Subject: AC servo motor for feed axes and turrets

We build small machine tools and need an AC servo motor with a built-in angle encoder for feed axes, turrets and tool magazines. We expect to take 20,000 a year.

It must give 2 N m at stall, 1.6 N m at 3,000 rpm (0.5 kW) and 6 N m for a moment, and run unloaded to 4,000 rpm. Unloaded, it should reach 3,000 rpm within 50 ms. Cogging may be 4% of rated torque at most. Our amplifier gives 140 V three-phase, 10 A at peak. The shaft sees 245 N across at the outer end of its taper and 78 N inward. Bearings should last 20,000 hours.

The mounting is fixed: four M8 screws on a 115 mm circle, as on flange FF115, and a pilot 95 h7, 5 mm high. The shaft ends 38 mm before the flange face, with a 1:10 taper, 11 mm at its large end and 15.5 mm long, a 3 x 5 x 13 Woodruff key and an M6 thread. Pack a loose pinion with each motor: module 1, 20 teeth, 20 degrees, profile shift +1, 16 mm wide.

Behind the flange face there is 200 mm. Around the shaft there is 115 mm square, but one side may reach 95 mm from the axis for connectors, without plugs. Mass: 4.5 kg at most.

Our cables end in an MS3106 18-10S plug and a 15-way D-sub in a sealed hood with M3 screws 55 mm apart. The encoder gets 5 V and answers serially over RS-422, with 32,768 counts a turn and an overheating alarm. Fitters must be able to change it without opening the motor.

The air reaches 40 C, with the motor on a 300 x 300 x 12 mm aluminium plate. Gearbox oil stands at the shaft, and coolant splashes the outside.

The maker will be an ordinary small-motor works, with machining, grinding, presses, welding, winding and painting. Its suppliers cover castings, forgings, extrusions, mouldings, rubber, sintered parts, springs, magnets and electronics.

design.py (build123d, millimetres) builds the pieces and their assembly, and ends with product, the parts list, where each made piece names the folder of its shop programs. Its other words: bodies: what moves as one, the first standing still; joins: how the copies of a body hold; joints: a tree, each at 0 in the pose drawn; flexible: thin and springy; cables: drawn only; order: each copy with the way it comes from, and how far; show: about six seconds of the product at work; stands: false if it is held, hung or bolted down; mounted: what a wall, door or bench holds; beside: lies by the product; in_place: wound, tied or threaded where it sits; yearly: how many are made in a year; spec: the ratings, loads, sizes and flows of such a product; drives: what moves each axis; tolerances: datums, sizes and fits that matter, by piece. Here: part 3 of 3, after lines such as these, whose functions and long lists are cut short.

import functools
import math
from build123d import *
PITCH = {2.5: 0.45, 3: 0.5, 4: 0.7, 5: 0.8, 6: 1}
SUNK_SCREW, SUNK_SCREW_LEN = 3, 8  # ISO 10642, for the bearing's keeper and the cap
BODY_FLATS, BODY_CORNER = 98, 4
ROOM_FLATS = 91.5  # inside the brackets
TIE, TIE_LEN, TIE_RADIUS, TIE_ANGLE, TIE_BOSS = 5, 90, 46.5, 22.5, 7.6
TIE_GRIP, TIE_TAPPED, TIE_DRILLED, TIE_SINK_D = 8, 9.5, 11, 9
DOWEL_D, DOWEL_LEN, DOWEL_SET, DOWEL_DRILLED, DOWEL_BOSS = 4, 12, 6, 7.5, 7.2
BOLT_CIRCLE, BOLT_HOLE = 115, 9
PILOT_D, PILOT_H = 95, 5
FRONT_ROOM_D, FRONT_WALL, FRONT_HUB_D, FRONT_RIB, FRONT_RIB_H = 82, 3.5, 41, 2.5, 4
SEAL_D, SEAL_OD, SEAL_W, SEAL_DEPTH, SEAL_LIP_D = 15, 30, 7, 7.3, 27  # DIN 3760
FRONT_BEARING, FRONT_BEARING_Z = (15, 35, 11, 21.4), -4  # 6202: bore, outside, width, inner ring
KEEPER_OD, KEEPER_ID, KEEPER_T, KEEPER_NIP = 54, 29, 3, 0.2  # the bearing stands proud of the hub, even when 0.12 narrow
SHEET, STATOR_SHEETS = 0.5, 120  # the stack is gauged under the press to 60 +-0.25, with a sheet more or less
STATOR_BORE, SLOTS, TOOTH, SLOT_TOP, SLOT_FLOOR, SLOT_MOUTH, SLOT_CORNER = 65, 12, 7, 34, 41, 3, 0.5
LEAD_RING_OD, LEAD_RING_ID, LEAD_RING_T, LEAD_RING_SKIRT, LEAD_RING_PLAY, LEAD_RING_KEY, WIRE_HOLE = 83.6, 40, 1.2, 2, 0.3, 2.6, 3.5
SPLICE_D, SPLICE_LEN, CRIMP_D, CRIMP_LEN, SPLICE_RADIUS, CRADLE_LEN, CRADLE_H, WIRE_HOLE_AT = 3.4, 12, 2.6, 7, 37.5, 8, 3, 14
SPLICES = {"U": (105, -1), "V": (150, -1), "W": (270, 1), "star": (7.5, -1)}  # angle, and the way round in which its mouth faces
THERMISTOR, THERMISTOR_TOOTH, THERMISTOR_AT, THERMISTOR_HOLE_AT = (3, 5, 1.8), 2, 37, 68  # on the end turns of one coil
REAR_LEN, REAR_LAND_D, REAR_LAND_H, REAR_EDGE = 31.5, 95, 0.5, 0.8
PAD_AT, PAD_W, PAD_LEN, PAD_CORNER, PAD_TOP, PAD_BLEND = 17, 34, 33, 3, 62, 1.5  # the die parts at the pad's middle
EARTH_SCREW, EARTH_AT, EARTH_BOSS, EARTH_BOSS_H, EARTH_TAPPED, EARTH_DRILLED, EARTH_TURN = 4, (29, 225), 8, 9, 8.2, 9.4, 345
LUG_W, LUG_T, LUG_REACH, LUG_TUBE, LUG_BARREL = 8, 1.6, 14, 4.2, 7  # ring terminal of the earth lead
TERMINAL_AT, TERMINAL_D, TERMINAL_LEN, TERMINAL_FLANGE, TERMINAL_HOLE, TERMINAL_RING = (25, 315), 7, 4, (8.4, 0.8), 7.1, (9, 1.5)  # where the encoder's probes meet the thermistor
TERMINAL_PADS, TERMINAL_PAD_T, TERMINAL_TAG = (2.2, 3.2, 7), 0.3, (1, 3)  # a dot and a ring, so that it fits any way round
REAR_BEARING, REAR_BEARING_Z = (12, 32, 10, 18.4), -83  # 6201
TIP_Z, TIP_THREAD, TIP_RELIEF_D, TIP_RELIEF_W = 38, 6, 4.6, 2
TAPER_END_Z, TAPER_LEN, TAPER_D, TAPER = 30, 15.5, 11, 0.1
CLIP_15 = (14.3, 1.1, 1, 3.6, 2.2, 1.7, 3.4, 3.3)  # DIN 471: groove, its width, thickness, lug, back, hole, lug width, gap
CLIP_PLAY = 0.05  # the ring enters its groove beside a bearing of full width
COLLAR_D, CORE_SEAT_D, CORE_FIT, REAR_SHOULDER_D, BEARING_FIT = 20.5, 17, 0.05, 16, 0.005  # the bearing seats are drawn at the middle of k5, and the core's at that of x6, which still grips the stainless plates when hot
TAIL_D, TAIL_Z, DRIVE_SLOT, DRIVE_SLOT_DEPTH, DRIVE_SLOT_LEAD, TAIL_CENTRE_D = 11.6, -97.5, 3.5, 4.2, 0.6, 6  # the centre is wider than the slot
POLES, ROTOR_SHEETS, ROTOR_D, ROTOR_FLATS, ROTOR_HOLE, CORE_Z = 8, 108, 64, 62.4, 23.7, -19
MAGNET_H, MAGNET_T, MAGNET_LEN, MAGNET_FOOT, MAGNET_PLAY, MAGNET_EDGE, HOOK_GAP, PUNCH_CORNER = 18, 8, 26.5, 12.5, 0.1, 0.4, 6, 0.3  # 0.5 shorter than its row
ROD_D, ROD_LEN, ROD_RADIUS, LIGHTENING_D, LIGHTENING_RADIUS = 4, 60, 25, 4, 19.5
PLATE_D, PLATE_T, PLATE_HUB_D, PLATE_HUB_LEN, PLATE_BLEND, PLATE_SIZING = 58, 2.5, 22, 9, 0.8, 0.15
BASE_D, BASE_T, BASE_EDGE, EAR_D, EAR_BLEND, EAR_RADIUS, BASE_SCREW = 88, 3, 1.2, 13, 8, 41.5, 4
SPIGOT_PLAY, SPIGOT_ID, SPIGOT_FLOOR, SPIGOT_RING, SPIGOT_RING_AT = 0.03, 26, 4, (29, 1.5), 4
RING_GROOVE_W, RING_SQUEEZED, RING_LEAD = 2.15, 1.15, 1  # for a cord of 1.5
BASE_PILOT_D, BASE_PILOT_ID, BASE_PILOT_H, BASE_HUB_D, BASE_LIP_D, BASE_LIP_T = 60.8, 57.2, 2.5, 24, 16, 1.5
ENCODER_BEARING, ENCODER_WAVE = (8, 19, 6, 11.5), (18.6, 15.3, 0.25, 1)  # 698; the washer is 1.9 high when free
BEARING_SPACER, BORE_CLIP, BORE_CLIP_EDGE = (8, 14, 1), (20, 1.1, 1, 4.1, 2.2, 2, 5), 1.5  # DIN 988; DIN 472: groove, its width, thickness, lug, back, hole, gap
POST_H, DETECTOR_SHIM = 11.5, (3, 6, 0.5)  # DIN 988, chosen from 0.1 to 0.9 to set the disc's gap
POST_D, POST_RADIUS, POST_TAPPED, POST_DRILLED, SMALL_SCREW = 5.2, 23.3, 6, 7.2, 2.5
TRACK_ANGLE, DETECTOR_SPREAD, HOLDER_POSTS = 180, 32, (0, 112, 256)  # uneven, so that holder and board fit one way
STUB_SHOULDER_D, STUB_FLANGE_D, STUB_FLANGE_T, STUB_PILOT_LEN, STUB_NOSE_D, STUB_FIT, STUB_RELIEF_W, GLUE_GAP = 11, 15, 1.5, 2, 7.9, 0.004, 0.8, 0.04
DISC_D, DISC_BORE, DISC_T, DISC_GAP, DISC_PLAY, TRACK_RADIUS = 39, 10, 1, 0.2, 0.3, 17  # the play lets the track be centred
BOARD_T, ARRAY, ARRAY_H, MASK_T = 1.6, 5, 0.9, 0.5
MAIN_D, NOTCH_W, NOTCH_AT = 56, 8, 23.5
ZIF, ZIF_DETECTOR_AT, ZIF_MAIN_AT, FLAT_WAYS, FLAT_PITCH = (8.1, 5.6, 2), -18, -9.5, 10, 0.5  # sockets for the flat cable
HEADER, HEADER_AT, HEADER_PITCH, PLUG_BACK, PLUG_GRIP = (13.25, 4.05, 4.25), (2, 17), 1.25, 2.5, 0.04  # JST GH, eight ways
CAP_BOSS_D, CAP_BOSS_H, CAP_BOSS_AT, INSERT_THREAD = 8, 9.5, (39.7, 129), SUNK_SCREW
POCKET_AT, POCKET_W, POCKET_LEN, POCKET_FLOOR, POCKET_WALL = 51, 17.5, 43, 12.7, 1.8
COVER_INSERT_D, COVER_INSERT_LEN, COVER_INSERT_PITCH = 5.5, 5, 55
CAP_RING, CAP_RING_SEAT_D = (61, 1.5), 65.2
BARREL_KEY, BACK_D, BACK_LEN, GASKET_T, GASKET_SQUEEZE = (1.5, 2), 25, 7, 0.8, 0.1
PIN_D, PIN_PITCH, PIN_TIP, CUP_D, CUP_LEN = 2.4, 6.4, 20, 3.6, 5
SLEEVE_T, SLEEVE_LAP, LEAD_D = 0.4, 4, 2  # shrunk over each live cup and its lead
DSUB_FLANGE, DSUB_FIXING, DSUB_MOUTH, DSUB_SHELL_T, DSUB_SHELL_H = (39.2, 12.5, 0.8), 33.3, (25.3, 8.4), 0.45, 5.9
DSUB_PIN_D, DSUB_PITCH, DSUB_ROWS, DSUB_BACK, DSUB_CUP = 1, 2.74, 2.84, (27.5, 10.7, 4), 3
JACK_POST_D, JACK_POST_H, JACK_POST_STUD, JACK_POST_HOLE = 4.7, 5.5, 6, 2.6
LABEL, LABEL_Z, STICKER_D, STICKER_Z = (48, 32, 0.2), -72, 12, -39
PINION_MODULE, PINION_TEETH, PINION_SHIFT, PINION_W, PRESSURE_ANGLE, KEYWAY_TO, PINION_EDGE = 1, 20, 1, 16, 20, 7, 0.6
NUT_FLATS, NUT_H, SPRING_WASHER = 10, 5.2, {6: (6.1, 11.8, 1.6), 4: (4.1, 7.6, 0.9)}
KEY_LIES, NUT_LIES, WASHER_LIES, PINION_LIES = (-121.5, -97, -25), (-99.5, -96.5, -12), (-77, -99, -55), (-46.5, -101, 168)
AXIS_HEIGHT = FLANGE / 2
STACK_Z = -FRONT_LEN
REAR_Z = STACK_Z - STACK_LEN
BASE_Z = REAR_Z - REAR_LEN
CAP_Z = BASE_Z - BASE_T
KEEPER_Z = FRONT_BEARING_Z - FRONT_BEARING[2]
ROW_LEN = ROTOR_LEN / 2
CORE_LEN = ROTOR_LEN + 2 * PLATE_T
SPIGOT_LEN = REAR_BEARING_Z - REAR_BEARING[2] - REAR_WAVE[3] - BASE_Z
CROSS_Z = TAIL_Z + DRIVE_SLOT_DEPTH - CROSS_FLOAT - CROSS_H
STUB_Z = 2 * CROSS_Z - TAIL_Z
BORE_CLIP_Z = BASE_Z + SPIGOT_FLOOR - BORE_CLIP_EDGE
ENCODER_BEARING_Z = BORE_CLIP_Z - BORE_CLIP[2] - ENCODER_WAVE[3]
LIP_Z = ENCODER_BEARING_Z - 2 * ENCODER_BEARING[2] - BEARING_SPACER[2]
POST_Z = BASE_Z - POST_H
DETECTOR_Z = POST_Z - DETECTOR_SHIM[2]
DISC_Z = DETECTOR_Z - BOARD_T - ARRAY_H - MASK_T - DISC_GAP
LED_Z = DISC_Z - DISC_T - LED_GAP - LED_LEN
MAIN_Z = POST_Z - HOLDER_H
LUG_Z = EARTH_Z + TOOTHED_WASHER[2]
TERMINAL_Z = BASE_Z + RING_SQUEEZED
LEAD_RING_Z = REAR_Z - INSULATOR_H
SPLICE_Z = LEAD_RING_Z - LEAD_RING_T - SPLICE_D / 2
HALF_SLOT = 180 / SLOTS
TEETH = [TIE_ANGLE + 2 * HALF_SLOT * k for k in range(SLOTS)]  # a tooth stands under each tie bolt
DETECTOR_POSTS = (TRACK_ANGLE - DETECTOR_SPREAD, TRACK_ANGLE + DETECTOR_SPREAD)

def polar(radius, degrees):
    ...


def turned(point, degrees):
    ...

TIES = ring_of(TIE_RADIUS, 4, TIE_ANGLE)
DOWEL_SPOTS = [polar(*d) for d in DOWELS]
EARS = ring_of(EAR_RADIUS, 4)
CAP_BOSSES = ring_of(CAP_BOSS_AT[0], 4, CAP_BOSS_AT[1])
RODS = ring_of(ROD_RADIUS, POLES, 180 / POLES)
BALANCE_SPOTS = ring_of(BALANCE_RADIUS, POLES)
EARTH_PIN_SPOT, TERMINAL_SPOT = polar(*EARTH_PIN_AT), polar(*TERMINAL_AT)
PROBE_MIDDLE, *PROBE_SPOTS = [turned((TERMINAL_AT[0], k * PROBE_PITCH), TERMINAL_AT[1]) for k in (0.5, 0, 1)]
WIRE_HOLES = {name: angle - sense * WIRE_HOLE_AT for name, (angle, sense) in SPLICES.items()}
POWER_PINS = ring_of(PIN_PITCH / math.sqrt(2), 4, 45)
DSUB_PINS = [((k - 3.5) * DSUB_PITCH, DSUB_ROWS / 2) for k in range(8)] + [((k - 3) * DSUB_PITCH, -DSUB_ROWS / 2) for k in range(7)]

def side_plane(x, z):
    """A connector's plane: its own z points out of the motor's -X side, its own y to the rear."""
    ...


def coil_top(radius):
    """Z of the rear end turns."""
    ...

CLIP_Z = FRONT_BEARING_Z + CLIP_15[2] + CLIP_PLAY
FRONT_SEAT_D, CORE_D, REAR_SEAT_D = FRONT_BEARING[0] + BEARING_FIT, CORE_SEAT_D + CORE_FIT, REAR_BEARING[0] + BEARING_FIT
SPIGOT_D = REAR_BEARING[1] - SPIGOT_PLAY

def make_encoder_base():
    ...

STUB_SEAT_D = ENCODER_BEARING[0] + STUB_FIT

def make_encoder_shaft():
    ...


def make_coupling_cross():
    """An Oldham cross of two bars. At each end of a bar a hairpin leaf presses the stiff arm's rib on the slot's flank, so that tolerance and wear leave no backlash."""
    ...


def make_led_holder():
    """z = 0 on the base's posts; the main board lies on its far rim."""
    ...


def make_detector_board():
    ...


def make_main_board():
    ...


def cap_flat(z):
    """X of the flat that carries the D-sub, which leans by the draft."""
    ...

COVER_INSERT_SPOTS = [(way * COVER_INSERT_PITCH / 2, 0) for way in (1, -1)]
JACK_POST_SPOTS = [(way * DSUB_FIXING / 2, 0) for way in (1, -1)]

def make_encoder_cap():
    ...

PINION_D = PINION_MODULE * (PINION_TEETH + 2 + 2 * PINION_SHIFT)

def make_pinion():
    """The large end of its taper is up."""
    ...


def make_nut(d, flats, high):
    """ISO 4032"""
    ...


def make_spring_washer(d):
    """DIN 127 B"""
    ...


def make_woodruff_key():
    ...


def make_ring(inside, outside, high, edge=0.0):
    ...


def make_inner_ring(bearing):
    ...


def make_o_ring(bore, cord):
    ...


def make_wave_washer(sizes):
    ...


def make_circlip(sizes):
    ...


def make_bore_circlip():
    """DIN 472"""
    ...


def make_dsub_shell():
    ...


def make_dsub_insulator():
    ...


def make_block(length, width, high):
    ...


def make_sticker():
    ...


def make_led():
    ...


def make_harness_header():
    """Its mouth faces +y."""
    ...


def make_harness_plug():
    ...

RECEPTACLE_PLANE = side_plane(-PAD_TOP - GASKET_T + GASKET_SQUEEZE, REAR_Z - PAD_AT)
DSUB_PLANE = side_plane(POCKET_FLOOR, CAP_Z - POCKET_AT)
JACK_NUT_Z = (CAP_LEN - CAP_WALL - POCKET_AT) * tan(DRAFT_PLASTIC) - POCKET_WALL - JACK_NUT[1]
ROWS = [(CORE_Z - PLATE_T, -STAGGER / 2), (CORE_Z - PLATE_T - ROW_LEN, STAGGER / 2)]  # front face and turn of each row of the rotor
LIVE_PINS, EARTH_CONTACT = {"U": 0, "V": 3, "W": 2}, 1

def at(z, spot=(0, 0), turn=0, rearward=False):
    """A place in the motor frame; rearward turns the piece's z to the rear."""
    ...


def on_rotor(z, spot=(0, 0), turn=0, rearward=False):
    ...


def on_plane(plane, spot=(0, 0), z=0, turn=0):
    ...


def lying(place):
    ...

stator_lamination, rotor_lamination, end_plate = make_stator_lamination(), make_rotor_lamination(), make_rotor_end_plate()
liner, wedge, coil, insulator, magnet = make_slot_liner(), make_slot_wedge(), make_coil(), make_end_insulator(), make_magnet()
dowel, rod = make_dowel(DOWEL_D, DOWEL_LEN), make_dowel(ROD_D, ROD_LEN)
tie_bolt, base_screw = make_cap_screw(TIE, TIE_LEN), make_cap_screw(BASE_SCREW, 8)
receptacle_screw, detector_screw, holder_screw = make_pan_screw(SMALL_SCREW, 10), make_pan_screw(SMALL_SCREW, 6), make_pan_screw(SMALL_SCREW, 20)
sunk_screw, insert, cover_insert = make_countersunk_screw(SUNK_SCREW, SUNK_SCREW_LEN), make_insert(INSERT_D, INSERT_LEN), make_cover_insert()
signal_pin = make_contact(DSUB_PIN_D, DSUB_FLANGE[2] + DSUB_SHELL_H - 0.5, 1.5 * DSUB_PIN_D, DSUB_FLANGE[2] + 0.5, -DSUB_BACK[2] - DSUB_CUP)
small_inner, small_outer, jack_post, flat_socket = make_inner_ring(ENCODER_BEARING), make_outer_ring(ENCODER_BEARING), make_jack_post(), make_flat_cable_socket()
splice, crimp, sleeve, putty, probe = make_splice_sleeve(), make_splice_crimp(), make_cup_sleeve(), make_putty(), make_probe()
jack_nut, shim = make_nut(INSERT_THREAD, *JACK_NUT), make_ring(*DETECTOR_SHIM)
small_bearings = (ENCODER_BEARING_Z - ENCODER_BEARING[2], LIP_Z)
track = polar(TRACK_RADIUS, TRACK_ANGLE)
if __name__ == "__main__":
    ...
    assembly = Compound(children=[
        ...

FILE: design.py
        on_rotor(CORE_Z - CORE_LEN) * end_plate,  # Rotor end plate-2
        *[on_rotor(z - SHEET * (k + (turn < 0)), turn=turn, rearward=turn > 0) * rotor_lamination for z, turn in ROWS for k in range(ROTOR_SHEETS // 2)],  # Rotor lamination
        *[on_rotor(z - ROW_LEN / 2, turn=turn + 360 * k / POLES) * Pos(MAGNET_FOOT, 0) * magnet for z, turn in ROWS for k in range(POLES)],  # Rotor magnet
        *[on_rotor(CORE_Z - ROD_LEN, p) * rod for p in RODS],  # Rotor rod
        *[on_rotor(z, BALANCE_SPOTS[0]) * putty for z in (CORE_Z - PLATE_T, CORE_Z - CORE_LEN)],  # Balancing putty
        on_rotor(KEEPER_Z) * make_inner_ring(FRONT_BEARING),  # Front bearing inner ring-1
        on_rotor(FRONT_BEARING_Z) * make_circlip(CLIP_15),  # Shaft circlip-1
        on_rotor(REAR_BEARING_Z - REAR_BEARING[2]) * make_inner_ring(REAR_BEARING),  # Rear bearing inner ring-1
        on_rotor(CROSS_Z) * make_coupling_cross(),  # Coupling cross-1
        on_rotor(DISC_Z) * make_encoder_shaft(),  # Encoder shaft-1
        *[on_rotor(z) * small_inner for z in small_bearings],  # Encoder bearing inner ring
        on_rotor(LIP_Z + ENCODER_BEARING[2]) * make_ring(*BEARING_SPACER),  # Bearing spacer-1
        on_rotor(DISC_Z - DISC_T) * make_ring(DISC_BORE, DISC_D, DISC_T),  # Code disc-1
        at(BASE_Z) * make_encoder_base(),  # Encoder base-1
        at(BASE_Z + SPIGOT_RING_AT) * make_o_ring(*SPIGOT_RING),  # Spigot O-ring-1
        *[at(CAP_Z, p, rearward=True) * base_screw for p in EARS],  # Encoder screw with thread lock
        *[at(z) * small_outer for z in small_bearings],  # Encoder bearing outer ring
        at(ENCODER_BEARING_Z) * make_wave_washer(ENCODER_WAVE),  # Encoder wave washer-1
        at(BORE_CLIP_Z - BORE_CLIP[2]) * make_bore_circlip(),  # Encoder circlip-1
        *[at(DETECTOR_Z, polar(POST_RADIUS, a)) * shim for a in DETECTOR_POSTS],  # Detector shim
        at(DETECTOR_Z, rearward=True) * make_detector_board(),  # Detector board-1
        at(DETECTOR_Z - BOARD_T, track, rearward=True) * make_block(ARRAY, ARRAY, ARRAY_H),  # Photodiode array-1
        at(DETECTOR_Z - BOARD_T - ARRAY_H, track, rearward=True) * make_block(ARRAY, ARRAY, MASK_T),  # Slit mask-1
        at(DETECTOR_Z, (ZIF_DETECTOR_AT, 0)) * flat_socket,  # Flat cable socket-1
        *[at(DETECTOR_Z - BOARD_T, polar(POST_RADIUS, a), rearward=True) * detector_screw for a in DETECTOR_POSTS],  # Detector screw with thread lock
        at(POST_Z) * make_led_holder(),  # LED holder-1
        at(LED_Z, track) * make_led(),  # Infrared LED-1
        at(MAIN_Z, rearward=True) * make_main_board(),  # Main board-1

        *[at(MAIN_Z, p) * probe for p in PROBE_SPOTS],  # Spring probe
        at(MAIN_Z - BOARD_T, (ZIF_MAIN_AT, 0), rearward=True) * flat_socket,  # Flat cable socket-2
        at(MAIN_Z - BOARD_T, HEADER_AT, rearward=True) * make_harness_header(),  # Harness socket-1
        at(MAIN_Z - BOARD_T, HEADER_AT, rearward=True) * Pos(0, HEADER[1] / 2, 0) * make_harness_plug(),  # Harness plug-1
        *[at(MAIN_Z - BOARD_T, polar(POST_RADIUS, a), rearward=True) * holder_screw for a in HOLDER_POSTS],  # Board screw with thread lock
        at(CAP_Z - RING_SQUEEZED / 2) * make_o_ring(*CAP_RING),  # Cap O-ring-1
        at(CAP_Z) * make_encoder_cap(),  # Encoder cap-1
        *[at(CAP_Z, p) * insert for p in CAP_BOSSES],  # Insert
        *[on_plane(side_plane(cap_flat(-POCKET_AT), CAP_Z - POCKET_AT), p) * cover_insert for p in COVER_INSERT_SPOTS],  # Cover insert
        *[at(BASE_Z, p) * sunk_screw for p in CAP_BOSSES],  # Cap screw
        on_plane(DSUB_PLANE) * make_dsub_shell(),  # D-sub shell-1
        on_plane(DSUB_PLANE) * make_dsub_insulator(),  # D-sub insulator-1
        *[on_plane(DSUB_PLANE, p) * signal_pin for p in DSUB_PINS],  # D-sub contact
        *[on_plane(DSUB_PLANE, p, DSUB_FLANGE[2]) * jack_post for p in JACK_POST_SPOTS],  # Jack post
        *[on_plane(DSUB_PLANE, p, JACK_NUT_Z, 90) * jack_nut for p in JACK_POST_SPOTS],  # Jack nut
        Pos(LABEL_Z, 0, AXIS_HEIGHT + BODY_FLATS / 2) * make_block(*LABEL),  # Rating label-1
        Pos(STICKER_Z, 0, AXIS_HEIGHT + BODY_FLATS / 2) * make_sticker(),  # Inspection sticker-1
        lying(KEY_LIES) * make_woodruff_key(),  # Woodruff key-1
        lying(NUT_LIES) * make_nut(TIP_THREAD, NUT_FLATS, NUT_H),  # Shaft nut-1
        lying(WASHER_LIES) * make_spring_washer(TIP_THREAD),  # Shaft lock washer-1
        lying(PINION_LIES) * make_pinion(),  # Pinion-1
    ])


def copies(name, count=1, first=1):
    return [f"{name}-{k}" for k in range(first, first + count)]


def place(x, y, z):
    """A point of the motor frame in the product's frame."""
    return [round(z, 3), round(x, 3), round(y + AXIS_HEIGHT, 3)]


def way_point(point, heading):
    x, y, z = Vector(heading).normalized()
    return ["stator", place(*point), [round(z, 3), round(x, 3), round(y, 3)]]


def around(radius, angle, z, sense, rise=0.0):
    """A way point on a circle about the shaft."""
    return way_point((*polar(radius, angle), z), (*polar(sense, angle + 90), rise))


def coil_link(first, second, radius, lift=1):
    """Sleeved wire from the top of one coil over its neighbours to the top of another."""
    steps = (second - first + SLOTS // 2) % SLOTS - SLOTS // 2
    sense, start, sweep, top = math.copysign(1, steps), TEETH[first], steps * 2 * HALF_SLOT, coil_top(radius)
    middle = [around(radius, start + sweep * k / 4, top - lift, sense) for k in (1, 2, 3)]
    return {"d": WIRE_D, "finish": "yellow plastic", "through": [around(radius, start + sense * 2, top, sense, -0.2), *middle, around(radius, start + sweep - sense * 2, top, sense, 0.2)]}


def splice_end(name, way):
    """Way points into a splice's sleeve and onto its crimp: way is 1 at its mouth, for the lead, and -1 at the winding's end."""
    angle, sense = SPLICES[name]
    return [way_point((*turned((SPLICE_RADIUS, way * sense * length / 2), angle), SPLICE_Z), polar(-way * sense, angle + 90)) for length in (SPLICE_LEN, CRIMP_LEN)]


def coil_tail(tooth, name):
    """The sleeved end of a coil's wire, through a hole in the lead ring into its splice."""
    hole, top = WIRE_HOLES[name], coil_top(SPLICE_RADIUS)
    sweep = (hole - TEETH[tooth] + 180) % 360 - 180
    sense = math.copysign(1, sweep)
    run = [around(SPLICE_RADIUS, TEETH[tooth], top, sense, -0.1)] if abs(sweep) > HALF_SLOT else []
    return {"d": WIRE_D, "finish": "yellow plastic", "through": [
        *run, around(SPLICE_RADIUS, hole - sense * TAIL_BEND, top, sense), way_point((*polar(SPLICE_RADIUS, hole), LEAD_RING_Z - 0.2), (0, 0, -1)), *splice_end(name, -1)]}


def thermistor_wire(k):
    """Through the lead ring, along its back and down to a tag of the terminal."""
    start, side, under = TEETH[THERMISTOR_TOOTH], k - 0.5, LEAD_RING_Z - LEAD_RING_T
    return {"d": WIRE_D, "finish": "blue plastic", "through": [
        way_point((*turned((THERMISTOR_AT + side, -THERMISTOR[1] / 2), start), coil_top(THERMISTOR_AT) - THERMISTOR[2] / 2), polar(-1, start + 90)),
        way_point((*polar(SPLICE_RADIUS + side, THERMISTOR_HOLE_AT), under + LEAD_RING_T / 2), (*polar(-1, THERMISTOR_HOLE_AT + 90), -1)),
        *[around(TERMINAL_AT[0] + 3 + side, angle, under - 0.8, -1) for angle in (40, 10, 345)], way_point((*PROBE_SPOTS[k], TERMINAL_Z + TERMINAL_LEN + TERMINAL_TAG[1]), (0, 0, -1))]}


def cup(number):
    """Way points at a solder cup's mouth, and at the end of its sleeve."""
    return [way_point(RECEPTACLE_PLANE.from_local_coords((*POWER_PINS[number], -BACK_LEN - CUP_LEN - lap)), (1, 0, 0)) for lap in (0, SLEEVE_LAP)]


def lead(finish, *points):
    return {"d": LEAD_D, "finish": finish, "through": list(points)}


def u_turn(start, end, heading):
    """Way points on a half circle that leaves start along heading, which lies level at that angle."""
    middle, across = (Vector(start) + Vector(end)) / 2, (Vector(end) - Vector(start)) / 2
    ahead = Vector(polar(across.length, heading))
    return [way_point(middle - across * c + ahead * s, ahead * c + across * s) for c, s in (polar(1, 45 * k) for k in range(5))]


def lead_loop(name, z):
    """Round the bearing's hub past the splice, outward, and back into its mouth."""
    angle, sense = SPLICES[name]
    turn = angle + sense * LOOP_ANGLE
    return [*u_turn((*polar(LOOP_RADIUS, turn), z), (*polar(SPLICE_RADIUS, turn), LEAD_Z), turn + sense * 90), *splice_end(name, 1)]


def earth_loop():
    """Along the wall past the ring terminal, and back into its barrel."""
    mouth = Vector(*polar(*EARTH_AT), LUG_Z + LUG_TUBE / 2) + Vector(polar(LUG_REACH, EARTH_TURN))
    before = mouth + Vector(polar(LUG_BARREL, EARTH_TURN))
    return [*u_turn(before + Vector(polar(LUG_REACH, EARTH_TURN - 90)), before, EARTH_TURN), way_point(mouth, polar(-1, EARTH_TURN))]


def flat_core(k):
    """One way of the flat cable, from the detector's socket round the disc and the main board's rim."""
    y, bight = (k - (FLAT_WAYS - 1) / 2) * FLAT_PITCH, -NOTCH_AT - 1.5
    return {"d": 0.3, "finish": "white plastic", "through": [
        way_point((ZIF_DETECTOR_AT - ZIF[1] / 2, y, DETECTOR_Z + ZIF[2] / 2), (-1, 0, 0)), way_point((bight, y, DETECTOR_Z - 1.5), (0, 0, -1)), way_point((bight, y, MAIN_Z - 1), (0, 0, -1)),
        way_point((bight + 4.5, y, MAIN_Z - BOARD_T - 2.8), (1, 0, 0)), way_point((ZIF_MAIN_AT - ZIF[1] / 2, y, MAIN_Z - BOARD_T - ZIF[2] / 2), (1, 0, 0))]}


def harness_wire(k, number, colour):
    """From way k of the plug, in a loop that lets the cap be lifted, to a solder cup of the D-sub."""
    step = k - (len(HARNESS) - 1) / 2
    x, z = HEADER_AT[0] + step * HEADER_PITCH, MAIN_Z - BOARD_T - HEADER[2] / 2
    end = DSUB_PLANE.from_local_coords((*DSUB_PINS[number - 1], -DSUB_BACK[2] - DSUB_CUP))
    rise = end.X + (5 if number <= 8 else 3.5)
    return {"d": 0.8, "finish": f"{colour} plastic", "through": [
        way_point((x, HEADER_AT[1] - HEADER[1] / 2 - PLUG_BACK, z), (0, -1, 0)), way_point((HEADER_AT[0] + step * 0.9, -9, z - 2.5), (0, -1, 0)), way_point((11, -19 + step * 0.9, z - 3.5), (1, 0, -0.1)),
        way_point((21 - step * 0.6, -11 + step * 0.7, z - 7), (0.3, 0.8, -0.5)), way_point((rise, end.Y, end.Z + rise - end.X), (0, 0, -1)), way_point(tuple(end), (-1, 0, 0))]}


def one_by_one(names, heading, travel):
    return [{"put": [name], "from": heading, "travel": travel} for name in names]


def put(names, heading, travel):
    return {"put": [names] if isinstance(names, str) else names, "from": heading, "travel": travel}


def down_the_rods(row):
    """A row's laminations, each from the rods' ends, and then its magnets."""
    (sheets, magnets), free = ROTOR_ROWS[row], ROD_LEN - PLATE_T - row * ROW_LEN + 1
    return [*[put(name, REAR, free - k * SHEET) for k, name in enumerate(sheets)], put(magnets, REAR, free)]


def chain(names, how):
    return [[a, b, how] for a, b in zip(names, names[1:])]


def thread(male, d, start, end):
    return {"male": male, "d": d, "pitch": PITCH[d], "from": list(start), "to": list(end)}


FRONT, REAR, SIDE, FAR_SIDE, ABOVE = [1, 0, 0], [-1, 0, 0], [0, -1, 0], [0, 1, 0], [0, 0, 1]
STATOR_STACK, ROTOR_STACK = copies("Stator lamination", STATOR_SHEETS), copies("Rotor lamination", ROTOR_SHEETS)
ROTOR_ROWS = [(copies("Rotor lamination", ROTOR_SHEETS // 2, 1 + k * ROTOR_SHEETS // 2), copies("Rotor magnet", POLES, 1 + k * POLES)) for k in range(len(ROWS))]
TERMINAL_PARTS = ["Thermistor terminal body-1", "Thermistor terminal dot-1", "Thermistor terminal ring-1"]
PHASES = {"U": (36, (3, 6, 9, 0)), "V": (39, (4, 7, 10, 1)), "W": (40, (8, 5, 2, 11))}  # radius of the links, and the four coils from lead to star point
RECEPTACLE_NAME = "power receptacle MS3102A18-10P, 4 pins, 1-1/8-18 UNEF, 500 V, 23 A"
DSUB_NAME = "D-sub connector DA-15P, 15 pins, solder cups, 5 A"
TERMINAL_NAME = "concentric target connector for spring probes, 2 ways, 7 mm, solder tags"
SPLICE_NAME = "butt splice for magnet wire and 1.5 mm2 lead, in a polyester-aramid sleeve, 15 A"
LEAD_Z, LOOP_RADIUS, LOOP_ANGLE, WIRE_D, TAIL_BEND = REAR_Z - PAD_AT, 22.5, 28, 0.8, 4.5
RIM = (BODY_FLATS + ROOM_FLATS) / 4  # the middle of the brackets' stack faces
HARNESS = ((1, "black"), (2, "black"), (12, "blue"), (13, "white"), (6, "yellow"), (5, "green"), (15, "red"), (8, "red"))  # the D-sub's pin on each way of the plug, from -X

product = {
    "name": "AC servo motor, 2 N m, 0.5 kW, with optical encoder",
    "yearly": 20000,
    "pieces": {
        "Front bracket": {"folder": "front_bracket", "material": "aluminium A380", "finish": "black paint", "threads": [thread(False, TIE, (*p, STACK_Z), (*p, STACK_Z + TIE_TAPPED)) for p in TIES]},
        "Stator lamination": {"folder": "stator_lamination", "material": "electrical steel M400-50A", "finish": "black paint"},  # only the finished stack's outside is painted
        "End insulator": {"folder": "end_insulator", "material": "PBT-GF30 V0", "finish": "#e6dfc8 plastic"},
        "Slot liner": {"folder": "slot_liner", "material": "PET", "finish": "white plastic", "flexible": True},
        "Stator coil": {"bought": "enamelled copper wire 0.63 mm, class F, 50 turns as a motor winding", "material": "copper", "finish": "copper", "grams": 23},
        "Slot wedge": {"folder": "slot_wedge", "material": "PBT-GF30 V0", "finish": "#e6dfc8 plastic"},
        "Thermistor": {"bought": "PTC winding thermistor DIN 44081, 150 C, in a polyester-aramid cap for 2.5 kV, with two leads", "material": "PET", "finish": "white plastic", "grams": 0.1},
        "Lead ring": {"folder": "lead_ring", "material": "PBT-GF30 V0", "finish": "#e6dfc8 plastic"},
        "Splice sleeve": {"bought": SPLICE_NAME, "material": "PET", "finish": "white plastic", "grams": 0.1},
        "Splice crimp": {"bought": SPLICE_NAME, "material": "copper, tinned", "finish": "tin", "grams": 0.3},
        "Earth pin": {"bought": "slotted spring pin ISO 13337 5 x 65, light duty", "material": "spring steel", "finish": "bright steel", "grams": 3.5},  # 5.2 when free
        "Dowel": {"bought": f"ISO2338 {DOWEL_D}x{DOWEL_LEN}"},
        "Rear bracket": {"folder": "rear_bracket", "material": "aluminium A380", "finish": "black paint"},
        "Tie bolt": {"bought": f"ISO4762 M{TIE}x{TIE_LEN}", "finish": "blackened steel"},
        "Shaft seal": {"bought": "rotary shaft seal 15 x 30 x 7, type A, FKM", "material": "rubber FKM", "finish": "black rubber", "grams": 8},
        "Front bearing outer ring": {"bought": "BEARING 6202", "grams": 33},  # both motor bearings have clearance C3
        "Front bearing inner ring": {"bought": "BEARING 6202", "grams": 12},
        "Bearing keeper": {"folder": "bearing_keeper", "material": "structural steel S355", "finish": "zinc steel"},
        "Keeper screw with thread lock": {"bought": f"ISO10642 M{SUNK_SCREW}x{SUNK_SCREW_LEN}", "finish": "blackened steel"},
        "Rear bearing outer ring": {"bought": "BEARING 6201", "grams": 27},
        "Rear bearing inner ring": {"bought": "BEARING 6201", "grams": 10},
        "Rear wave washer": {"bought": "wave spring washer for bearing 6201, 31.6 x 26.4 x 0.4, 50 N", "material": "spring steel", "finish": "bright steel", "grams": 0.744, "flexible": True},
        "Earth toothed washer": {"bought": "serrated lock washer M4, DIN 6798 A, 4.3 x 8 x 0.5", "material": "spring steel", "finish": "zinc steel", "grams": 0.13},
        "Earth ring terminal": {"bought": "bare ring terminal 2.5 mm2, M4", "material": "copper, tinned", "finish": "tin", "grams": 1.2},
        "Earth lock washer": {"bought": "spring lock washer M4, DIN 127 B, 4.1 x 7.6 x 0.9", "material": "zinc steel", "finish": "zinc steel", "grams": 0.2},
        "Earth screw": {"bought": "ISO7045 M4x10"},
        "Thermistor terminal body": {"bought": TERMINAL_NAME, "material": "PPS plastic", "finish": "black plastic", "grams": 0.3},
        "Thermistor terminal dot": {"bought": TERMINAL_NAME, "material": "brass", "finish": "gold", "grams": 0.06},
        "Thermistor terminal ring": {"bought": TERMINAL_NAME, "material": "brass", "finish": "gold", "grams": 0.13},
        "Terminal O-ring": {"bought": "ORING 9x1.5", "material": "rubber NBR"},
        "Receptacle gasket": {"bought": "flange gasket for shell size 18, 0.8 thick", "material": "rubber NBR", "finish": "black rubber", "grams": 0.7},
        "Power receptacle shell": {"bought": RECEPTACLE_NAME, "material": "aluminium", "finish": "#2b2a26 paint", "grams": 17},  # dark plating, which conducts
        "Power receptacle insert": {"bought": RECEPTACLE_NAME, "material": "phenolic plastic", "finish": "black plastic", "grams": 8},
        "Power contact": {"bought": RECEPTACLE_NAME, "material": "brass", "finish": "nickel", "grams": 2},
        "Cup sleeve": {"bought": "adhesive-lined heat-shrink sleeve 4.8 / 1.6, 600 V, 10 long", "material": "polyolefin plastic", "finish": "black plastic", "grams": 0.06},
        "Receptacle screw with thread lock": {"bought": "ISO7045 M2.5x10", "finish": "blackened steel"},
        "Shaft": {"folder": "shaft", "material": "steel C45", "finish": "bright steel", "threads": [thread(True, TIP_THREAD, (0, 0, TIP_Z), (0, 0, TAPER_END_Z + TIP_RELIEF_W))]},
        "Rotor end plate": {"folder": "rotor_end_plate", "material": "sintered stainless steel", "finish": "stainless steel"},  # 316L, which carries no flux
        "Rotor lamination": {"folder": "rotor_lamination", "material": "electrical steel M400-50A", "finish": "steel"},
        "Rotor magnet": {"bought": "ferrite block magnet 26.5 x 18 x 8, Y40, 0.44 T, magnetised through the 8", "material": "ferrite", "finish": "dark grey", "grams": 19},
        "Balancing putty": {"bought": "two-part epoxy resin for balancing, filled", "material": "epoxy resin", "finish": "blue plastic", "grams": 0.35},
        "Rotor rod": {"bought": f"ISO2338 {ROD_D}x{ROD_LEN}", "material": "stainless steel 304", "finish": "stainless steel"},
        "Shaft circlip": {"bought": "shaft circlip DIN 471 15 x 1, groove 14.3 x 1.1", "material": "spring steel", "finish": "blackened spring steel", "grams": 0.718, "flexible": True},
        "Coupling cross": {"folder": "coupling_cross", "material": "PPS-GF40", "finish": "black plastic"},  # it runs in grease
        "Encoder shaft": {"folder": "encoder_shaft", "material": "stainless steel 303", "finish": "stainless steel"},
        "Encoder bearing inner ring": {"bought": "BEARING 698", "grams": 2},  # both have clearance C3, for their k5 seat on a stainless shaft
        "Encoder bearing outer ring": {"bought": "BEARING 698", "grams": 5},
        "Bearing spacer": {"bought": "shim ring 8 x 14 x 1, steel, DIN 988", "material": "steel", "finish": "bright steel", "grams": 0.814},
        "Encoder circlip": {"bought": "bore circlip DIN 472 19 x 1, groove 20 x 1.1", "material": "spring steel", "finish": "blackened spring steel", "grams": 0.8, "flexible": True},
        "Detector shim": {"bought": "shim ring 3 x 6 x 0.5, steel, DIN 988", "material": "steel", "finish": "bright steel", "grams": 0.083},
        "Code disc": {"bought": "encoder code disc 39 x 10 x 1, chrome on glass, 1024 lines, index and three commutation tracks", "material": "glass", "finish": "clear", "grams": 2.8},
        "Encoder base": {"folder": "encoder_base", "material": "aluminium A380", "finish": "black paint"},
        "Spigot O-ring": {"bought": "ORING 29x1.5", "material": "rubber NBR"},
        "Encoder screw with thread lock": {"bought": "ISO4762 M4x8", "finish": "blackened steel"},
        "Encoder wave washer": {"bought": "wave spring washer for bearing 626, 18.6 x 15.3 x 0.25, 25 N", "material": "spring steel", "finish": "bright steel", "grams": 0.17, "flexible": True},
        "Detector board": {"folder": "detector_board", "material": "FR4", "finish": "green"},
        "Photodiode array": {"bought": "photodiode array, 8 channels with amplifiers, optical QFN 5 x 5, 3.3 V", "material": "epoxy", "finish": "black plastic", "grams": 0.1},
        "Slit mask": {"bought": "encoder reticle 5 x 5 x 0.5, chrome on glass, four phases", "material": "glass", "finish": "clear", "grams": 0.03},
        "Flat cable socket": {"bought": "flat cable connector FH12-10S-0.5SH, 10 ways", "material": "LCP plastic", "finish": "#e6dfc8 plastic", "grams": 0.2},
        "Detector screw with thread lock": {"bought": "ISO7045 M2.5x6"},
        "LED holder": {"folder": "led_holder", "material": "PBT-GF30", "finish": "black plastic"},
        "Infrared LED": {"bought": "point-source infrared LED for encoders, TO-46 with collimating lens, beam 4.3 mm within 2 degrees, 850 nm, 20 mA", "material": "glass", "finish": "clear", "grams": 0.3},
        "Spring probe": {"bought": "spring contact probe 1.36 x 27, solder tail, 3 travel, 1 N", "material": "brass", "finish": "gold", "grams": 0.2},
        "Main board": {"folder": "main_board", "material": "FR4", "finish": "green"},
        "Harness socket": {"bought": "connector header JST SM08B-GHS-TB, 8 ways, 1 A", "material": "PA9T plastic", "finish": "#e6dfc8 plastic", "grams": 0.3},
        "Harness plug": {"bought": "connector plug JST GHR-08V-S, 8 ways, keyed, 1 A", "material": "PBT plastic", "finish": "white plastic", "grams": 0.2},
        "Board screw with thread lock": {"bought": "ISO7045 M2.5x20"},
        "Cap O-ring": {"bought": "ORING 61x1.5", "material": "rubber NBR"},
        "Encoder cap": {"folder": "encoder_cap", "material": "PBT-GF30", "finish": "#d8383c plastic"},
        "Insert": {"bought": "INSERT M3x4"},
        "Cover insert": {"bought": "knurled brass heat-set insert M3, 5.5 x 5", "material": "brass", "finish": "brass", "grams": 0.7, "threads": [thread(False, INSERT_THREAD, (0, 0, 0), (0, 0, -COVER_INSERT_LEN))]},
        "Cap screw": {"bought": f"ISO10642 M{SUNK_SCREW}x{SUNK_SCREW_LEN}", "finish": "blackened steel"},
        "D-sub shell": {"bought": DSUB_NAME, "material": "steel", "finish": "#9a8450 paint", "grams": 4},  # yellow passivated zinc
        "D-sub insulator": {"bought": DSUB_NAME, "material": "PBT plastic", "finish": "black plastic", "grams": 1.7},
        "D-sub contact": {"bought": DSUB_NAME, "material": "brass", "finish": "gold", "grams": 0.1},
        "Jack post": {"bought": "round jack post for D-sub, M3 stud, M2.6 socket", "material": "brass", "finish": "nickel", "grams": 0.9, "threads": [thread(True, INSERT_THREAD, (0, 0, 0), (0, 0, -JACK_POST_STUD))]},
        "Jack nut": {"bought": f"ISO4032 M{INSERT_THREAD}"},
        "Rating label": {"bought": "self-adhesive polyester label 48 x 32", "material": "PET", "finish": "#c9ad4a plastic", "grams": 0.4},
        "Inspection sticker": {"bought": "self-adhesive polyester label, round, 12", "material": "PET", "finish": "#8fd6b0 plastic", "grams": 0.03},
        "Woodruff key": {"bought": "Woodruff key ISO 3912 3 x 5 x 13", "material": "steel C45", "finish": "steel", "grams": 1.1},
        "Shaft nut": {"bought": "ISO4032 M6", "finish": "nickel"},
        "Shaft lock washer": {"bought": "spring lock washer M6, DIN 127 B, 6.1 x 11.8 x 1.6", "material": "zinc steel", "finish": "nickel", "grams": 0.855},
        "Pinion": {"folder": "pinion", "material": "case-hardening steel 16MnCr5", "finish": "steel"},
    },
    "bodies": {
        "stator": ["Front bracket-1"],
        "rotor": ["Shaft-1", *copies("Rotor end plate", 2), *ROTOR_STACK, *copies("Rotor magnet", len(ROWS) * POLES), *copies("Rotor rod", POLES), *copies("Balancing putty", 2), "Front bearing inner ring-1", "Shaft circlip-1", "Rear bearing inner ring-1",
                  "Coupling cross-1", "Encoder shaft-1", *copies("Encoder bearing inner ring", 2), "Bearing spacer-1", "Code disc-1"],
    },
    "joins": [
        # The laminations are bonded by their baked coating, and liquid gasket seals the brackets on the stack.
        *chain(STATOR_STACK, "glue"), *chain(ROTOR_STACK, "glue"),
        ["End insulator-1", STATOR_STACK[0], "glue"], ["End insulator-2", STATOR_STACK[-1], "glue"],
        *[[name, STATOR_STACK[STATOR_SHEETS // 2], "glue"] for name in copies("Slot liner", SLOTS)],
        *[[a, b, "glue"] for name in ("Slot liner", "Slot wedge") for a, b in zip(copies("Stator coil", SLOTS), copies(name, SLOTS))],
        ["Thermistor-1", f"Stator coil-{THERMISTOR_TOOTH + 1}", "glue"], ["Lead ring-1", "End insulator-2", "glue"], *[[name, "Lead ring-1", "glue"] for name in copies("Splice sleeve", len(SPLICES))],
        *[["Earth pin-1", name, "press"] for name in (STATOR_STACK[STATOR_SHEETS // 2], "Rear bracket-1")],
        [TERMINAL_PARTS[0], "Rear bracket-1", "glue"], *[[name, f"Power contact-{k + 1}", "glue"] for name, k in zip(copies("Cup sleeve", 3), LIVE_PINS.values())],
        *[[name, "Front bracket-1", "press"] for name in (*copies("Dowel", 2), "Shaft seal-1")],
        *[[name, "Rear bracket-1", "press"] for name in copies("Dowel", 2, 3)],
        *[[name, "Shaft-1", "press"] for name in (*copies("Rotor end plate", 2), "Front bearing inner ring-1", "Rear bearing inner ring-1")],
        *[[a, b, "press"] for a in copies("Rotor rod", POLES) for b in copies("Rotor end plate", 2)],
        [ROTOR_STACK[0], "Rotor end plate-1", "glue"], [ROTOR_STACK[-1], "Rotor end plate-2", "glue"],
        *[[name, sheets[len(sheets) // 2], "glue"] for sheets, magnets in ROTOR_ROWS for name in magnets],
        *[[a, b, "glue"] for a, b in zip(copies("Balancing putty", 2), copies("Rotor end plate", 2))],
        *[[name, "Encoder shaft-1", "press"] for name in copies("Encoder bearing inner ring", 2)],
        ["Code disc-1", "Encoder shaft-1", "glue"], ["Slit mask-1", "Photodiode array-1", "glue"],
        ["Photodiode array-1", "Detector board-1", "solder"], ["Flat cable socket-1", "Detector board-1", "solder"],
        *[[name, "Main board-1", "solder"] for name in ("Flat cable socket-2", "Harness socket-1", "Infrared LED-1", *copies("Spring probe", 2))],
        ["Harness plug-1", "Harness socket-1", "press"],  # its own latch holds it
        *[[name, "Encoder cap-1", "press"] for name in copies("Insert", 4) + copies("Cover insert", 2)],  # their knurls are melted in
        ["Rating label-1", STATOR_STACK[-STATOR_SHEETS // 4], "glue"], ["Inspection sticker-1", STATOR_STACK[int((STACK_Z - STICKER_Z) / SHEET)], "glue"],
    ],
    "joints": [{"name": "shaft", "type": "hinge", "on": "stator", "moves": "rotor", "at": place(0, 0, 0), "axis": FRONT}],
    # 0.63 N m/A with the magnets at 85 C; when cold, 1.8 ohm a phase and 133 V between lines at 3,000 rpm. It gives 2 N m at stall, 1.6 at 3,000 rpm and 6 for a moment up to 2,500, and runs light to 4,000.
    "drives": [{"joint": "shaft", "by": ["Stator coil-1", "Rotor magnet-1"], "rated": 2, "peak": 6, "speed": 18000, "brake": False}],
    # Rails, both from the amplifier, which also holds the fuses and the stop circuit:
    #   140 V three-phase, 3.2 A (10 A peak): receptacle pins A, B, C, by the red, white and black leads of 1.5 mm2 to phases U, V, W; the star point is inside.
    #   Earth: pin D, by the green lead of 1.5 mm2 to a screw of its own in the rear bracket.
    #   5 V, 0.15 A: D-sub pins 8 and 15, return on 1 and 2, by the harness to the main board, with the request pair (5, 6) and the data pair (12, 13).
    #   3.3 V, 20 mA: the main board's regulator, whose eight signals come back the same way. The LED is soldered into the main board.
    #   Overheat: the thermistor, by two blue wires, the terminal and two spring probes to an input of the main board, which sends the alarm with the angle.
    "cables": [
        # each lead lies in a loop behind the lead ring, which lets the receptacle come 15 out of its well to be soldered
        lead("red plastic", *cup(LIVE_PINS["U"]), way_point((-33, 5, LEAD_Z - 3), (1, 0.4, 0)), around(LOOP_RADIUS, 120, LEAD_Z - 3, -1), *lead_loop("U", LEAD_Z - 3)),
        lead("white plastic", *cup(LIVE_PINS["V"]), way_point((-33, 5, LEAD_Z + 2.5), (1, 0.4, 0)), *lead_loop("V", LEAD_Z + 1)),
        lead("black plastic", *cup(LIVE_PINS["W"]), way_point((-33, -4, LEAD_Z + 3.5), (1, -0.3, 0)), *[around(LOOP_RADIUS, a, LEAD_Z + 3.6, 1) for a in (225, 260)], *lead_loop("W", LEAD_Z + 3)),
        lead("green plastic", cup(EARTH_CONTACT)[0], way_point((-39, -7, LEAD_Z - 2.5), (1, -0.8, 0.1)), around(38, 225, LEAD_Z - 1.5, 1), *earth_loop()),
        *[coil_link(a, b, radius) for radius, coils in PHASES.values() for a, b in zip(coils, coils[1:])],
        *[coil_tail(coils[0], name) for name, (_, coils) in PHASES.items()], *[coil_tail(coils[-1], "star") for _, coils in PHASES.values()],
        *[thermistor_wire(k) for k in range(2)],
        *[flat_core(k) for k in range(FLAT_WAYS)],
        *[harness_wire(k, number, colour) for k, (number, colour) in enumerate(HARNESS)],
    ],
    "order": [
        {"group": "rotor core", "steps": [
            {"put": ["Rotor end plate-1"]}, put(copies("Rotor rod", POLES), REAR, 5),
            *down_the_rods(0), *down_the_rods(1), put("Rotor end plate-2", REAR, 12)]},  # a ring on the poles centres the sheets to 0.02 while the glue cures
        {"group": "rotor", "steps": [
            {"put": ["Shaft-1"]}, put("@rotor core", REAR, 80),
            {"put": copies("Balancing putty", 2), "in_place": "poured"},  # the rotor is balanced on its bearing seats in two planes to ISO 21940 G2.5, 3.5 g mm each; the machine finds pockets and amounts
            put(["Rear bearing inner ring-1", "Rear bearing outer ring-1"], REAR, 20)]},
        {"group": "wound stator", "steps": [
            {"put": [STATOR_STACK[0]]}, *one_by_one(STATOR_STACK[1:], REAR, 2), put("Earth pin-1", REAR, 61), put(copies("Slot liner", SLOTS), REAR, 63), put("End insulator-1", FRONT, 4), put("End insulator-2", REAR, 4),
            {"put": copies("Stator coil", SLOTS), "in_place": "wound"}, put(copies("Slot wedge", SLOTS), REAR, 75), put("Thermistor-1", REAR, 8), put("Lead ring-1", REAR, 8),
            *[put(list(pair), REAR, 8) for pair in zip(copies("Splice sleeve", len(SPLICES)), copies("Splice crimp", len(SPLICES)))]]},
        {"group": "rear end", "steps": [
            {"put": ["Rear bracket-1"]}, put(copies("Dowel", 2, 3), FRONT, 10), *one_by_one(["Earth toothed washer-1", "Earth ring terminal-1", "Earth lock washer-1", "Earth screw-1"], FRONT, 35)]},
        {"group": "receptacle", "steps": [{"put": ["Power receptacle shell-1", "Power receptacle insert-1", *copies("Power contact", 4)]}, put(copies("Cup sleeve", 3), FAR_SIDE, 8)]},
        {"group": "detector", "steps": [{"put": ["Detector board-1"]}, put("Flat cable socket-1", FRONT, 5), put("Photodiode array-1", REAR, 5), put("Slit mask-1", REAR, 5)]},
        {"group": "spindle", "steps": [
            {"put": ["Encoder shaft-1"]}, put(["Encoder bearing inner ring-2", "Encoder bearing outer ring-2"], FRONT, 22), put("Bearing spacer-1", FRONT, 16),
            put(["Encoder bearing inner ring-1", "Encoder bearing outer ring-1"], FRONT, 15)]},
        {"group": "main board", "steps": [{"put": ["Main board-1"]}, put(["Flat cable socket-2", "Harness socket-1"], REAR, 6), put(["Infrared LED-1", *copies("Spring probe", 2)], FRONT, 8)]},
        {"group": "cap", "steps": [
            {"put": ["Encoder cap-1"]}, put(copies("Insert", 4), FRONT, 8), put(copies("Cover insert", 2), SIDE, 22), put(copies("Jack nut", 2), FRONT, 56),
            put(["D-sub shell-1", "D-sub insulator-1", *copies("D-sub contact", len(DSUB_PINS))], SIDE, 25), put(copies("Jack post", 2), SIDE, 22)]},
        {"group": "encoder", "steps": [
            {"put": ["Encoder base-1"]}, put("@spindle", FRONT, 40), put("Encoder wave washer-1", FRONT, 18), put("Encoder circlip-1", FRONT, 16),
            put(copies("Detector shim", 2), REAR, 5), put("@detector", REAR, 10), put(copies("Detector screw with thread lock", 2), REAR, 10),  # shimmed to a gap of 0.2 +-0.05, and shifted until sine and cosine are square
            put("Code disc-1", REAR, 5),  # its track is centred to 0.005 under a microscope before the glue is cured
            put("LED holder-1", REAR, 20), put("@main board", REAR, 28), put(copies("Board screw with thread lock", 3), REAR, 25),
            {"put": ["Harness plug-1"], "path": [[0, 0, -4], [-8, 0, 0]]}, put("Cap O-ring-1", REAR, 32), put("@cap", REAR, 35), put(copies("Cap screw", 4), FRONT, 12), put("Spigot O-ring-1", FRONT, 12)]},
        {"put": ["Front bracket-1"]}, put(copies("Dowel", 2), REAR, 10), put(["Front bearing inner ring-1", "Front bearing outer ring-1"], REAR, 15), put("Bearing keeper-1", REAR, 10),
        put(copies("Keeper screw with thread lock", 3), REAR, 12), put("@rotor", REAR, 62), put("Shaft circlip-1", FRONT, 45),  # the inner ring is backed through the seal's bore while the shaft goes in
        put("@wound stator", REAR, 94),  # it slides down two guide studs in the tie bolts' threads, with the shaft's tail on a centre, until the dowels take over
        put("@rear end", REAR, 30), put(copies("Tie bolt", 4), REAR, 105), put("Shaft seal-1", FRONT, 45), put(TERMINAL_PARTS, REAR, 10), put("Terminal O-ring-1", REAR, 5),
        put("Receptacle gasket-1", SIDE, 5), put("@receptacle", SIDE, 18), put(copies("Receptacle screw with thread lock", 4), SIDE, 25),
        put("Rear wave washer-1", REAR, 18), put("Coupling cross-1", REAR, 16), put("@encoder", REAR, 18), put(copies("Encoder screw with thread lock", 4), REAR, 15), put(["Rating label-1", "Inspection sticker-1"], ABOVE, 5),
        put(["Woodruff key-1", "Shaft nut-1", "Shaft lock washer-1", "Pinion-1"], ABOVE, 20),
    ],
    "show": [{"move": {"shaft": 90}, "seconds": 0.8}, {"move": {"shaft": -90}, "seconds": 1}, {"move": {"shaft": 1080}, "seconds": 2.6}, {"move": {"shaft": 0}, "seconds": 2}],
    "stands": False,
    "mounted": ["Front bracket-1"],
    "beside": ["Woodruff key-1", "Shaft nut-1", "Shaft lock washer-1", "Pinion-1"],  # in use they sit on the taper, with the nut at 3 N m
    # Both tapers are ground to one ring and plug gauge, with 80% contact in blue: each gauge line lies within 0.1 along the axis, so the pinion overhangs the taper by 0.5 +-0.2.
    "tolerances": {
        "Front bracket": {"general": "ISO 2768-mK", "datums": [[*polar(BOLT_CIRCLE / 2, 32), 0], [PILOT_D / 2, 0, PILOT_H / 2]], "features": [
            {"at": [PILOT_D / 2, 0, PILOT_H / 2], "size": "h7"}, {"at": [FRONT_BEARING[1] / 2, 0, FRONT_BEARING_Z - 5], "size": "H7", "position": 0.03, "ra": 0.8}, {"at": [SEAL_OD / 2, 0, 0], "size": "H8"},
            {"at": [FRONT_BEARING[1] / 2 - 2, 0, FRONT_BEARING_Z], "place": 0.03}, {"at": [FRONT_HUB_D / 2 - 1, 0, KEEPER_Z + KEEPER_NIP], "place": 0.03}, {"at": [RIM, 0, STACK_Z], "place": 0.03},
            *[{"at": [*p, STACK_Z + DOWEL_SET / 2], "size": "H7", "position": 0.02} for p in DOWEL_SPOTS]]},
        "Stator lamination": {"general": "ISO 2768-fH", "datums": [[RIM, 0, 0], [*polar(STATOR_BORE / 2, TEETH[0]), SHEET / 2]], "features": [
            {"at": [*DOWEL_SPOTS[0], SHEET / 2], "size": [-0.02, 0.02], "position": 0.09}, {"at": [*EARTH_PIN_SPOT, SHEET / 2], "size": "H11"}]},
        "Rear bracket": {"general": "ISO 2768-mK", "datums": [[RIM, 0, 0], *[[*p, -DOWEL_SET / 2] for p in DOWEL_SPOTS]], "features": [
            {"at": [REAR_BEARING[1] / 2, 0, -PAD_AT], "size": "H7", "position": 0.02, "ra": 0.8}, {"at": [0, BASE_PILOT_D / 2, -REAR_LEN], "place": 0.05},
            *[{"at": [*p, -DOWEL_SET / 2], "size": "H7", "position": 0.02} for p in DOWEL_SPOTS], {"at": [*EARTH_PIN_SPOT, -DOWEL_SET / 2], "size": "H12", "position": 0.1}]},

        "Encoder base": {"general": "ISO 2768-mK", "datums": [[BASE_PILOT_D / 2, 0, 0], [SPIGOT_D / 2, 0, SPIGOT_LEN - 3]], "features": [
            {"at": [SPIGOT_D / 2, 0, SPIGOT_LEN - 3], "size": "js7"}, {"at": [ENCODER_BEARING[1] / 2, 0, -BASE_T], "size": "H6", "position": 0.03},
            {"at": [BASE_LIP_D / 2 + 0.7, 0, LIP_Z - BASE_Z], "place": 0.03}, {"at": [SPIGOT_D / 2 - 1.5, 0, SPIGOT_LEN], "place": 0.05},
            *[{"at": [*polar(POST_RADIUS + 2, a), -POST_H], "place": 0.03} for a in DETECTOR_POSTS]]},
        "Shaft": {"general": "ISO 2768-mK", "datums": [[0, COLLAR_D / 2 - 1, KEEPER_Z], [0, FRONT_SEAT_D / 2, FRONT_BEARING_Z - 5]], "features": [
            {"at": [0, FRONT_SEAT_D / 2, FRONT_BEARING_Z - 5], "size": "js5", "ra": 0.4}, {"at": [0, REAR_SEAT_D / 2, REAR_BEARING_Z - 5], "size": "js5", "position": 0.01, "ra": 0.4},
            {"at": [0, CORE_D / 2, CORE_Z - CORE_LEN / 2], "size": "js6", "position": 0.01}, {"at": [0, SEAL_D / 2, PILOT_H / 2], "size": "h8", "ra": 0.4},
            {"at": [0, TAPER_D / 2, TAPER_END_Z - TAPER_LEN - 1], "size": "js6", "position": 0.02, "ra": 0.4},  # the taper's gauge diameter, ground in one profile with it
            {"at": [0, (CLIP_15[0] + SEAL_D) / 4, CLIP_Z], "place": CLIP_PLAY},
            {"at": [0, TAPER_D / 3, TAPER_END_Z], "place": 0.05}, {"at": [0, REAR_SHOULDER_D / 2 - 1, REAR_BEARING_Z], "place": 0.05}, {"at": [TAIL_D / 3, 0, TAIL_Z + DRIVE_SLOT_DEPTH], "place": 0.05},
            *[{"at": [TAIL_D / 3, way * DRIVE_SLOT / 2, TAIL_Z + DRIVE_SLOT_DEPTH / 2], "place": 0.02} for way in (1, -1)]]},
        "Encoder shaft": {"general": "ISO 2768-fH", "datums": [[STUB_SHOULDER_D / 2 - 0.5, 0, LIP_Z - DISC_Z], [STUB_SEAT_D / 2, 0, LIP_Z - DISC_Z + 3]], "features": [
            {"at": [STUB_SEAT_D / 2, 0, LIP_Z - DISC_Z + 3], "size": "js5", "ra": 0.4}, {"at": [STUB_FLANGE_D / 2 - 1, 0, 0], "place": 0.02}, {"at": [0, 0, STUB_Z - DISC_Z - DRIVE_SLOT_DEPTH], "place": 0.05},
            *[{"at": [way * DRIVE_SLOT / 2, 0, STUB_Z - DISC_Z - DRIVE_SLOT_DEPTH / 2], "place": 0.02} for way in (1, -1)]]},
        "Pinion": {"general": "ISO 2768-mK", "datums": [[-PINION_D / 3, 0, 0]], "features": [{"at": [-PINION_D / 3, 0, PINION_W], "place": 0.05}]},
    },
    "spec": {
        "grams": 3540,
        "volts": 140, "watts": 500, "rpm": 3000, "ambient": 70,  # the watts are at the shaft; the air is that under the cap, at full load
        "mates": [["Front bracket-1", "PCD 115"], ["Shaft-1", "M6"]],
        "loads": [{"on": "Shaft-1", "newtons": 245, "way": [0, 0, -1], "at": place(0, 0, TAPER_END_Z)}, {"on": "Shaft-1", "newtons": 78, "way": REAR, "at": place(0, 0, TIP_Z)}, {"joint": "shaft", "newton_metres": 6}],
    },
}
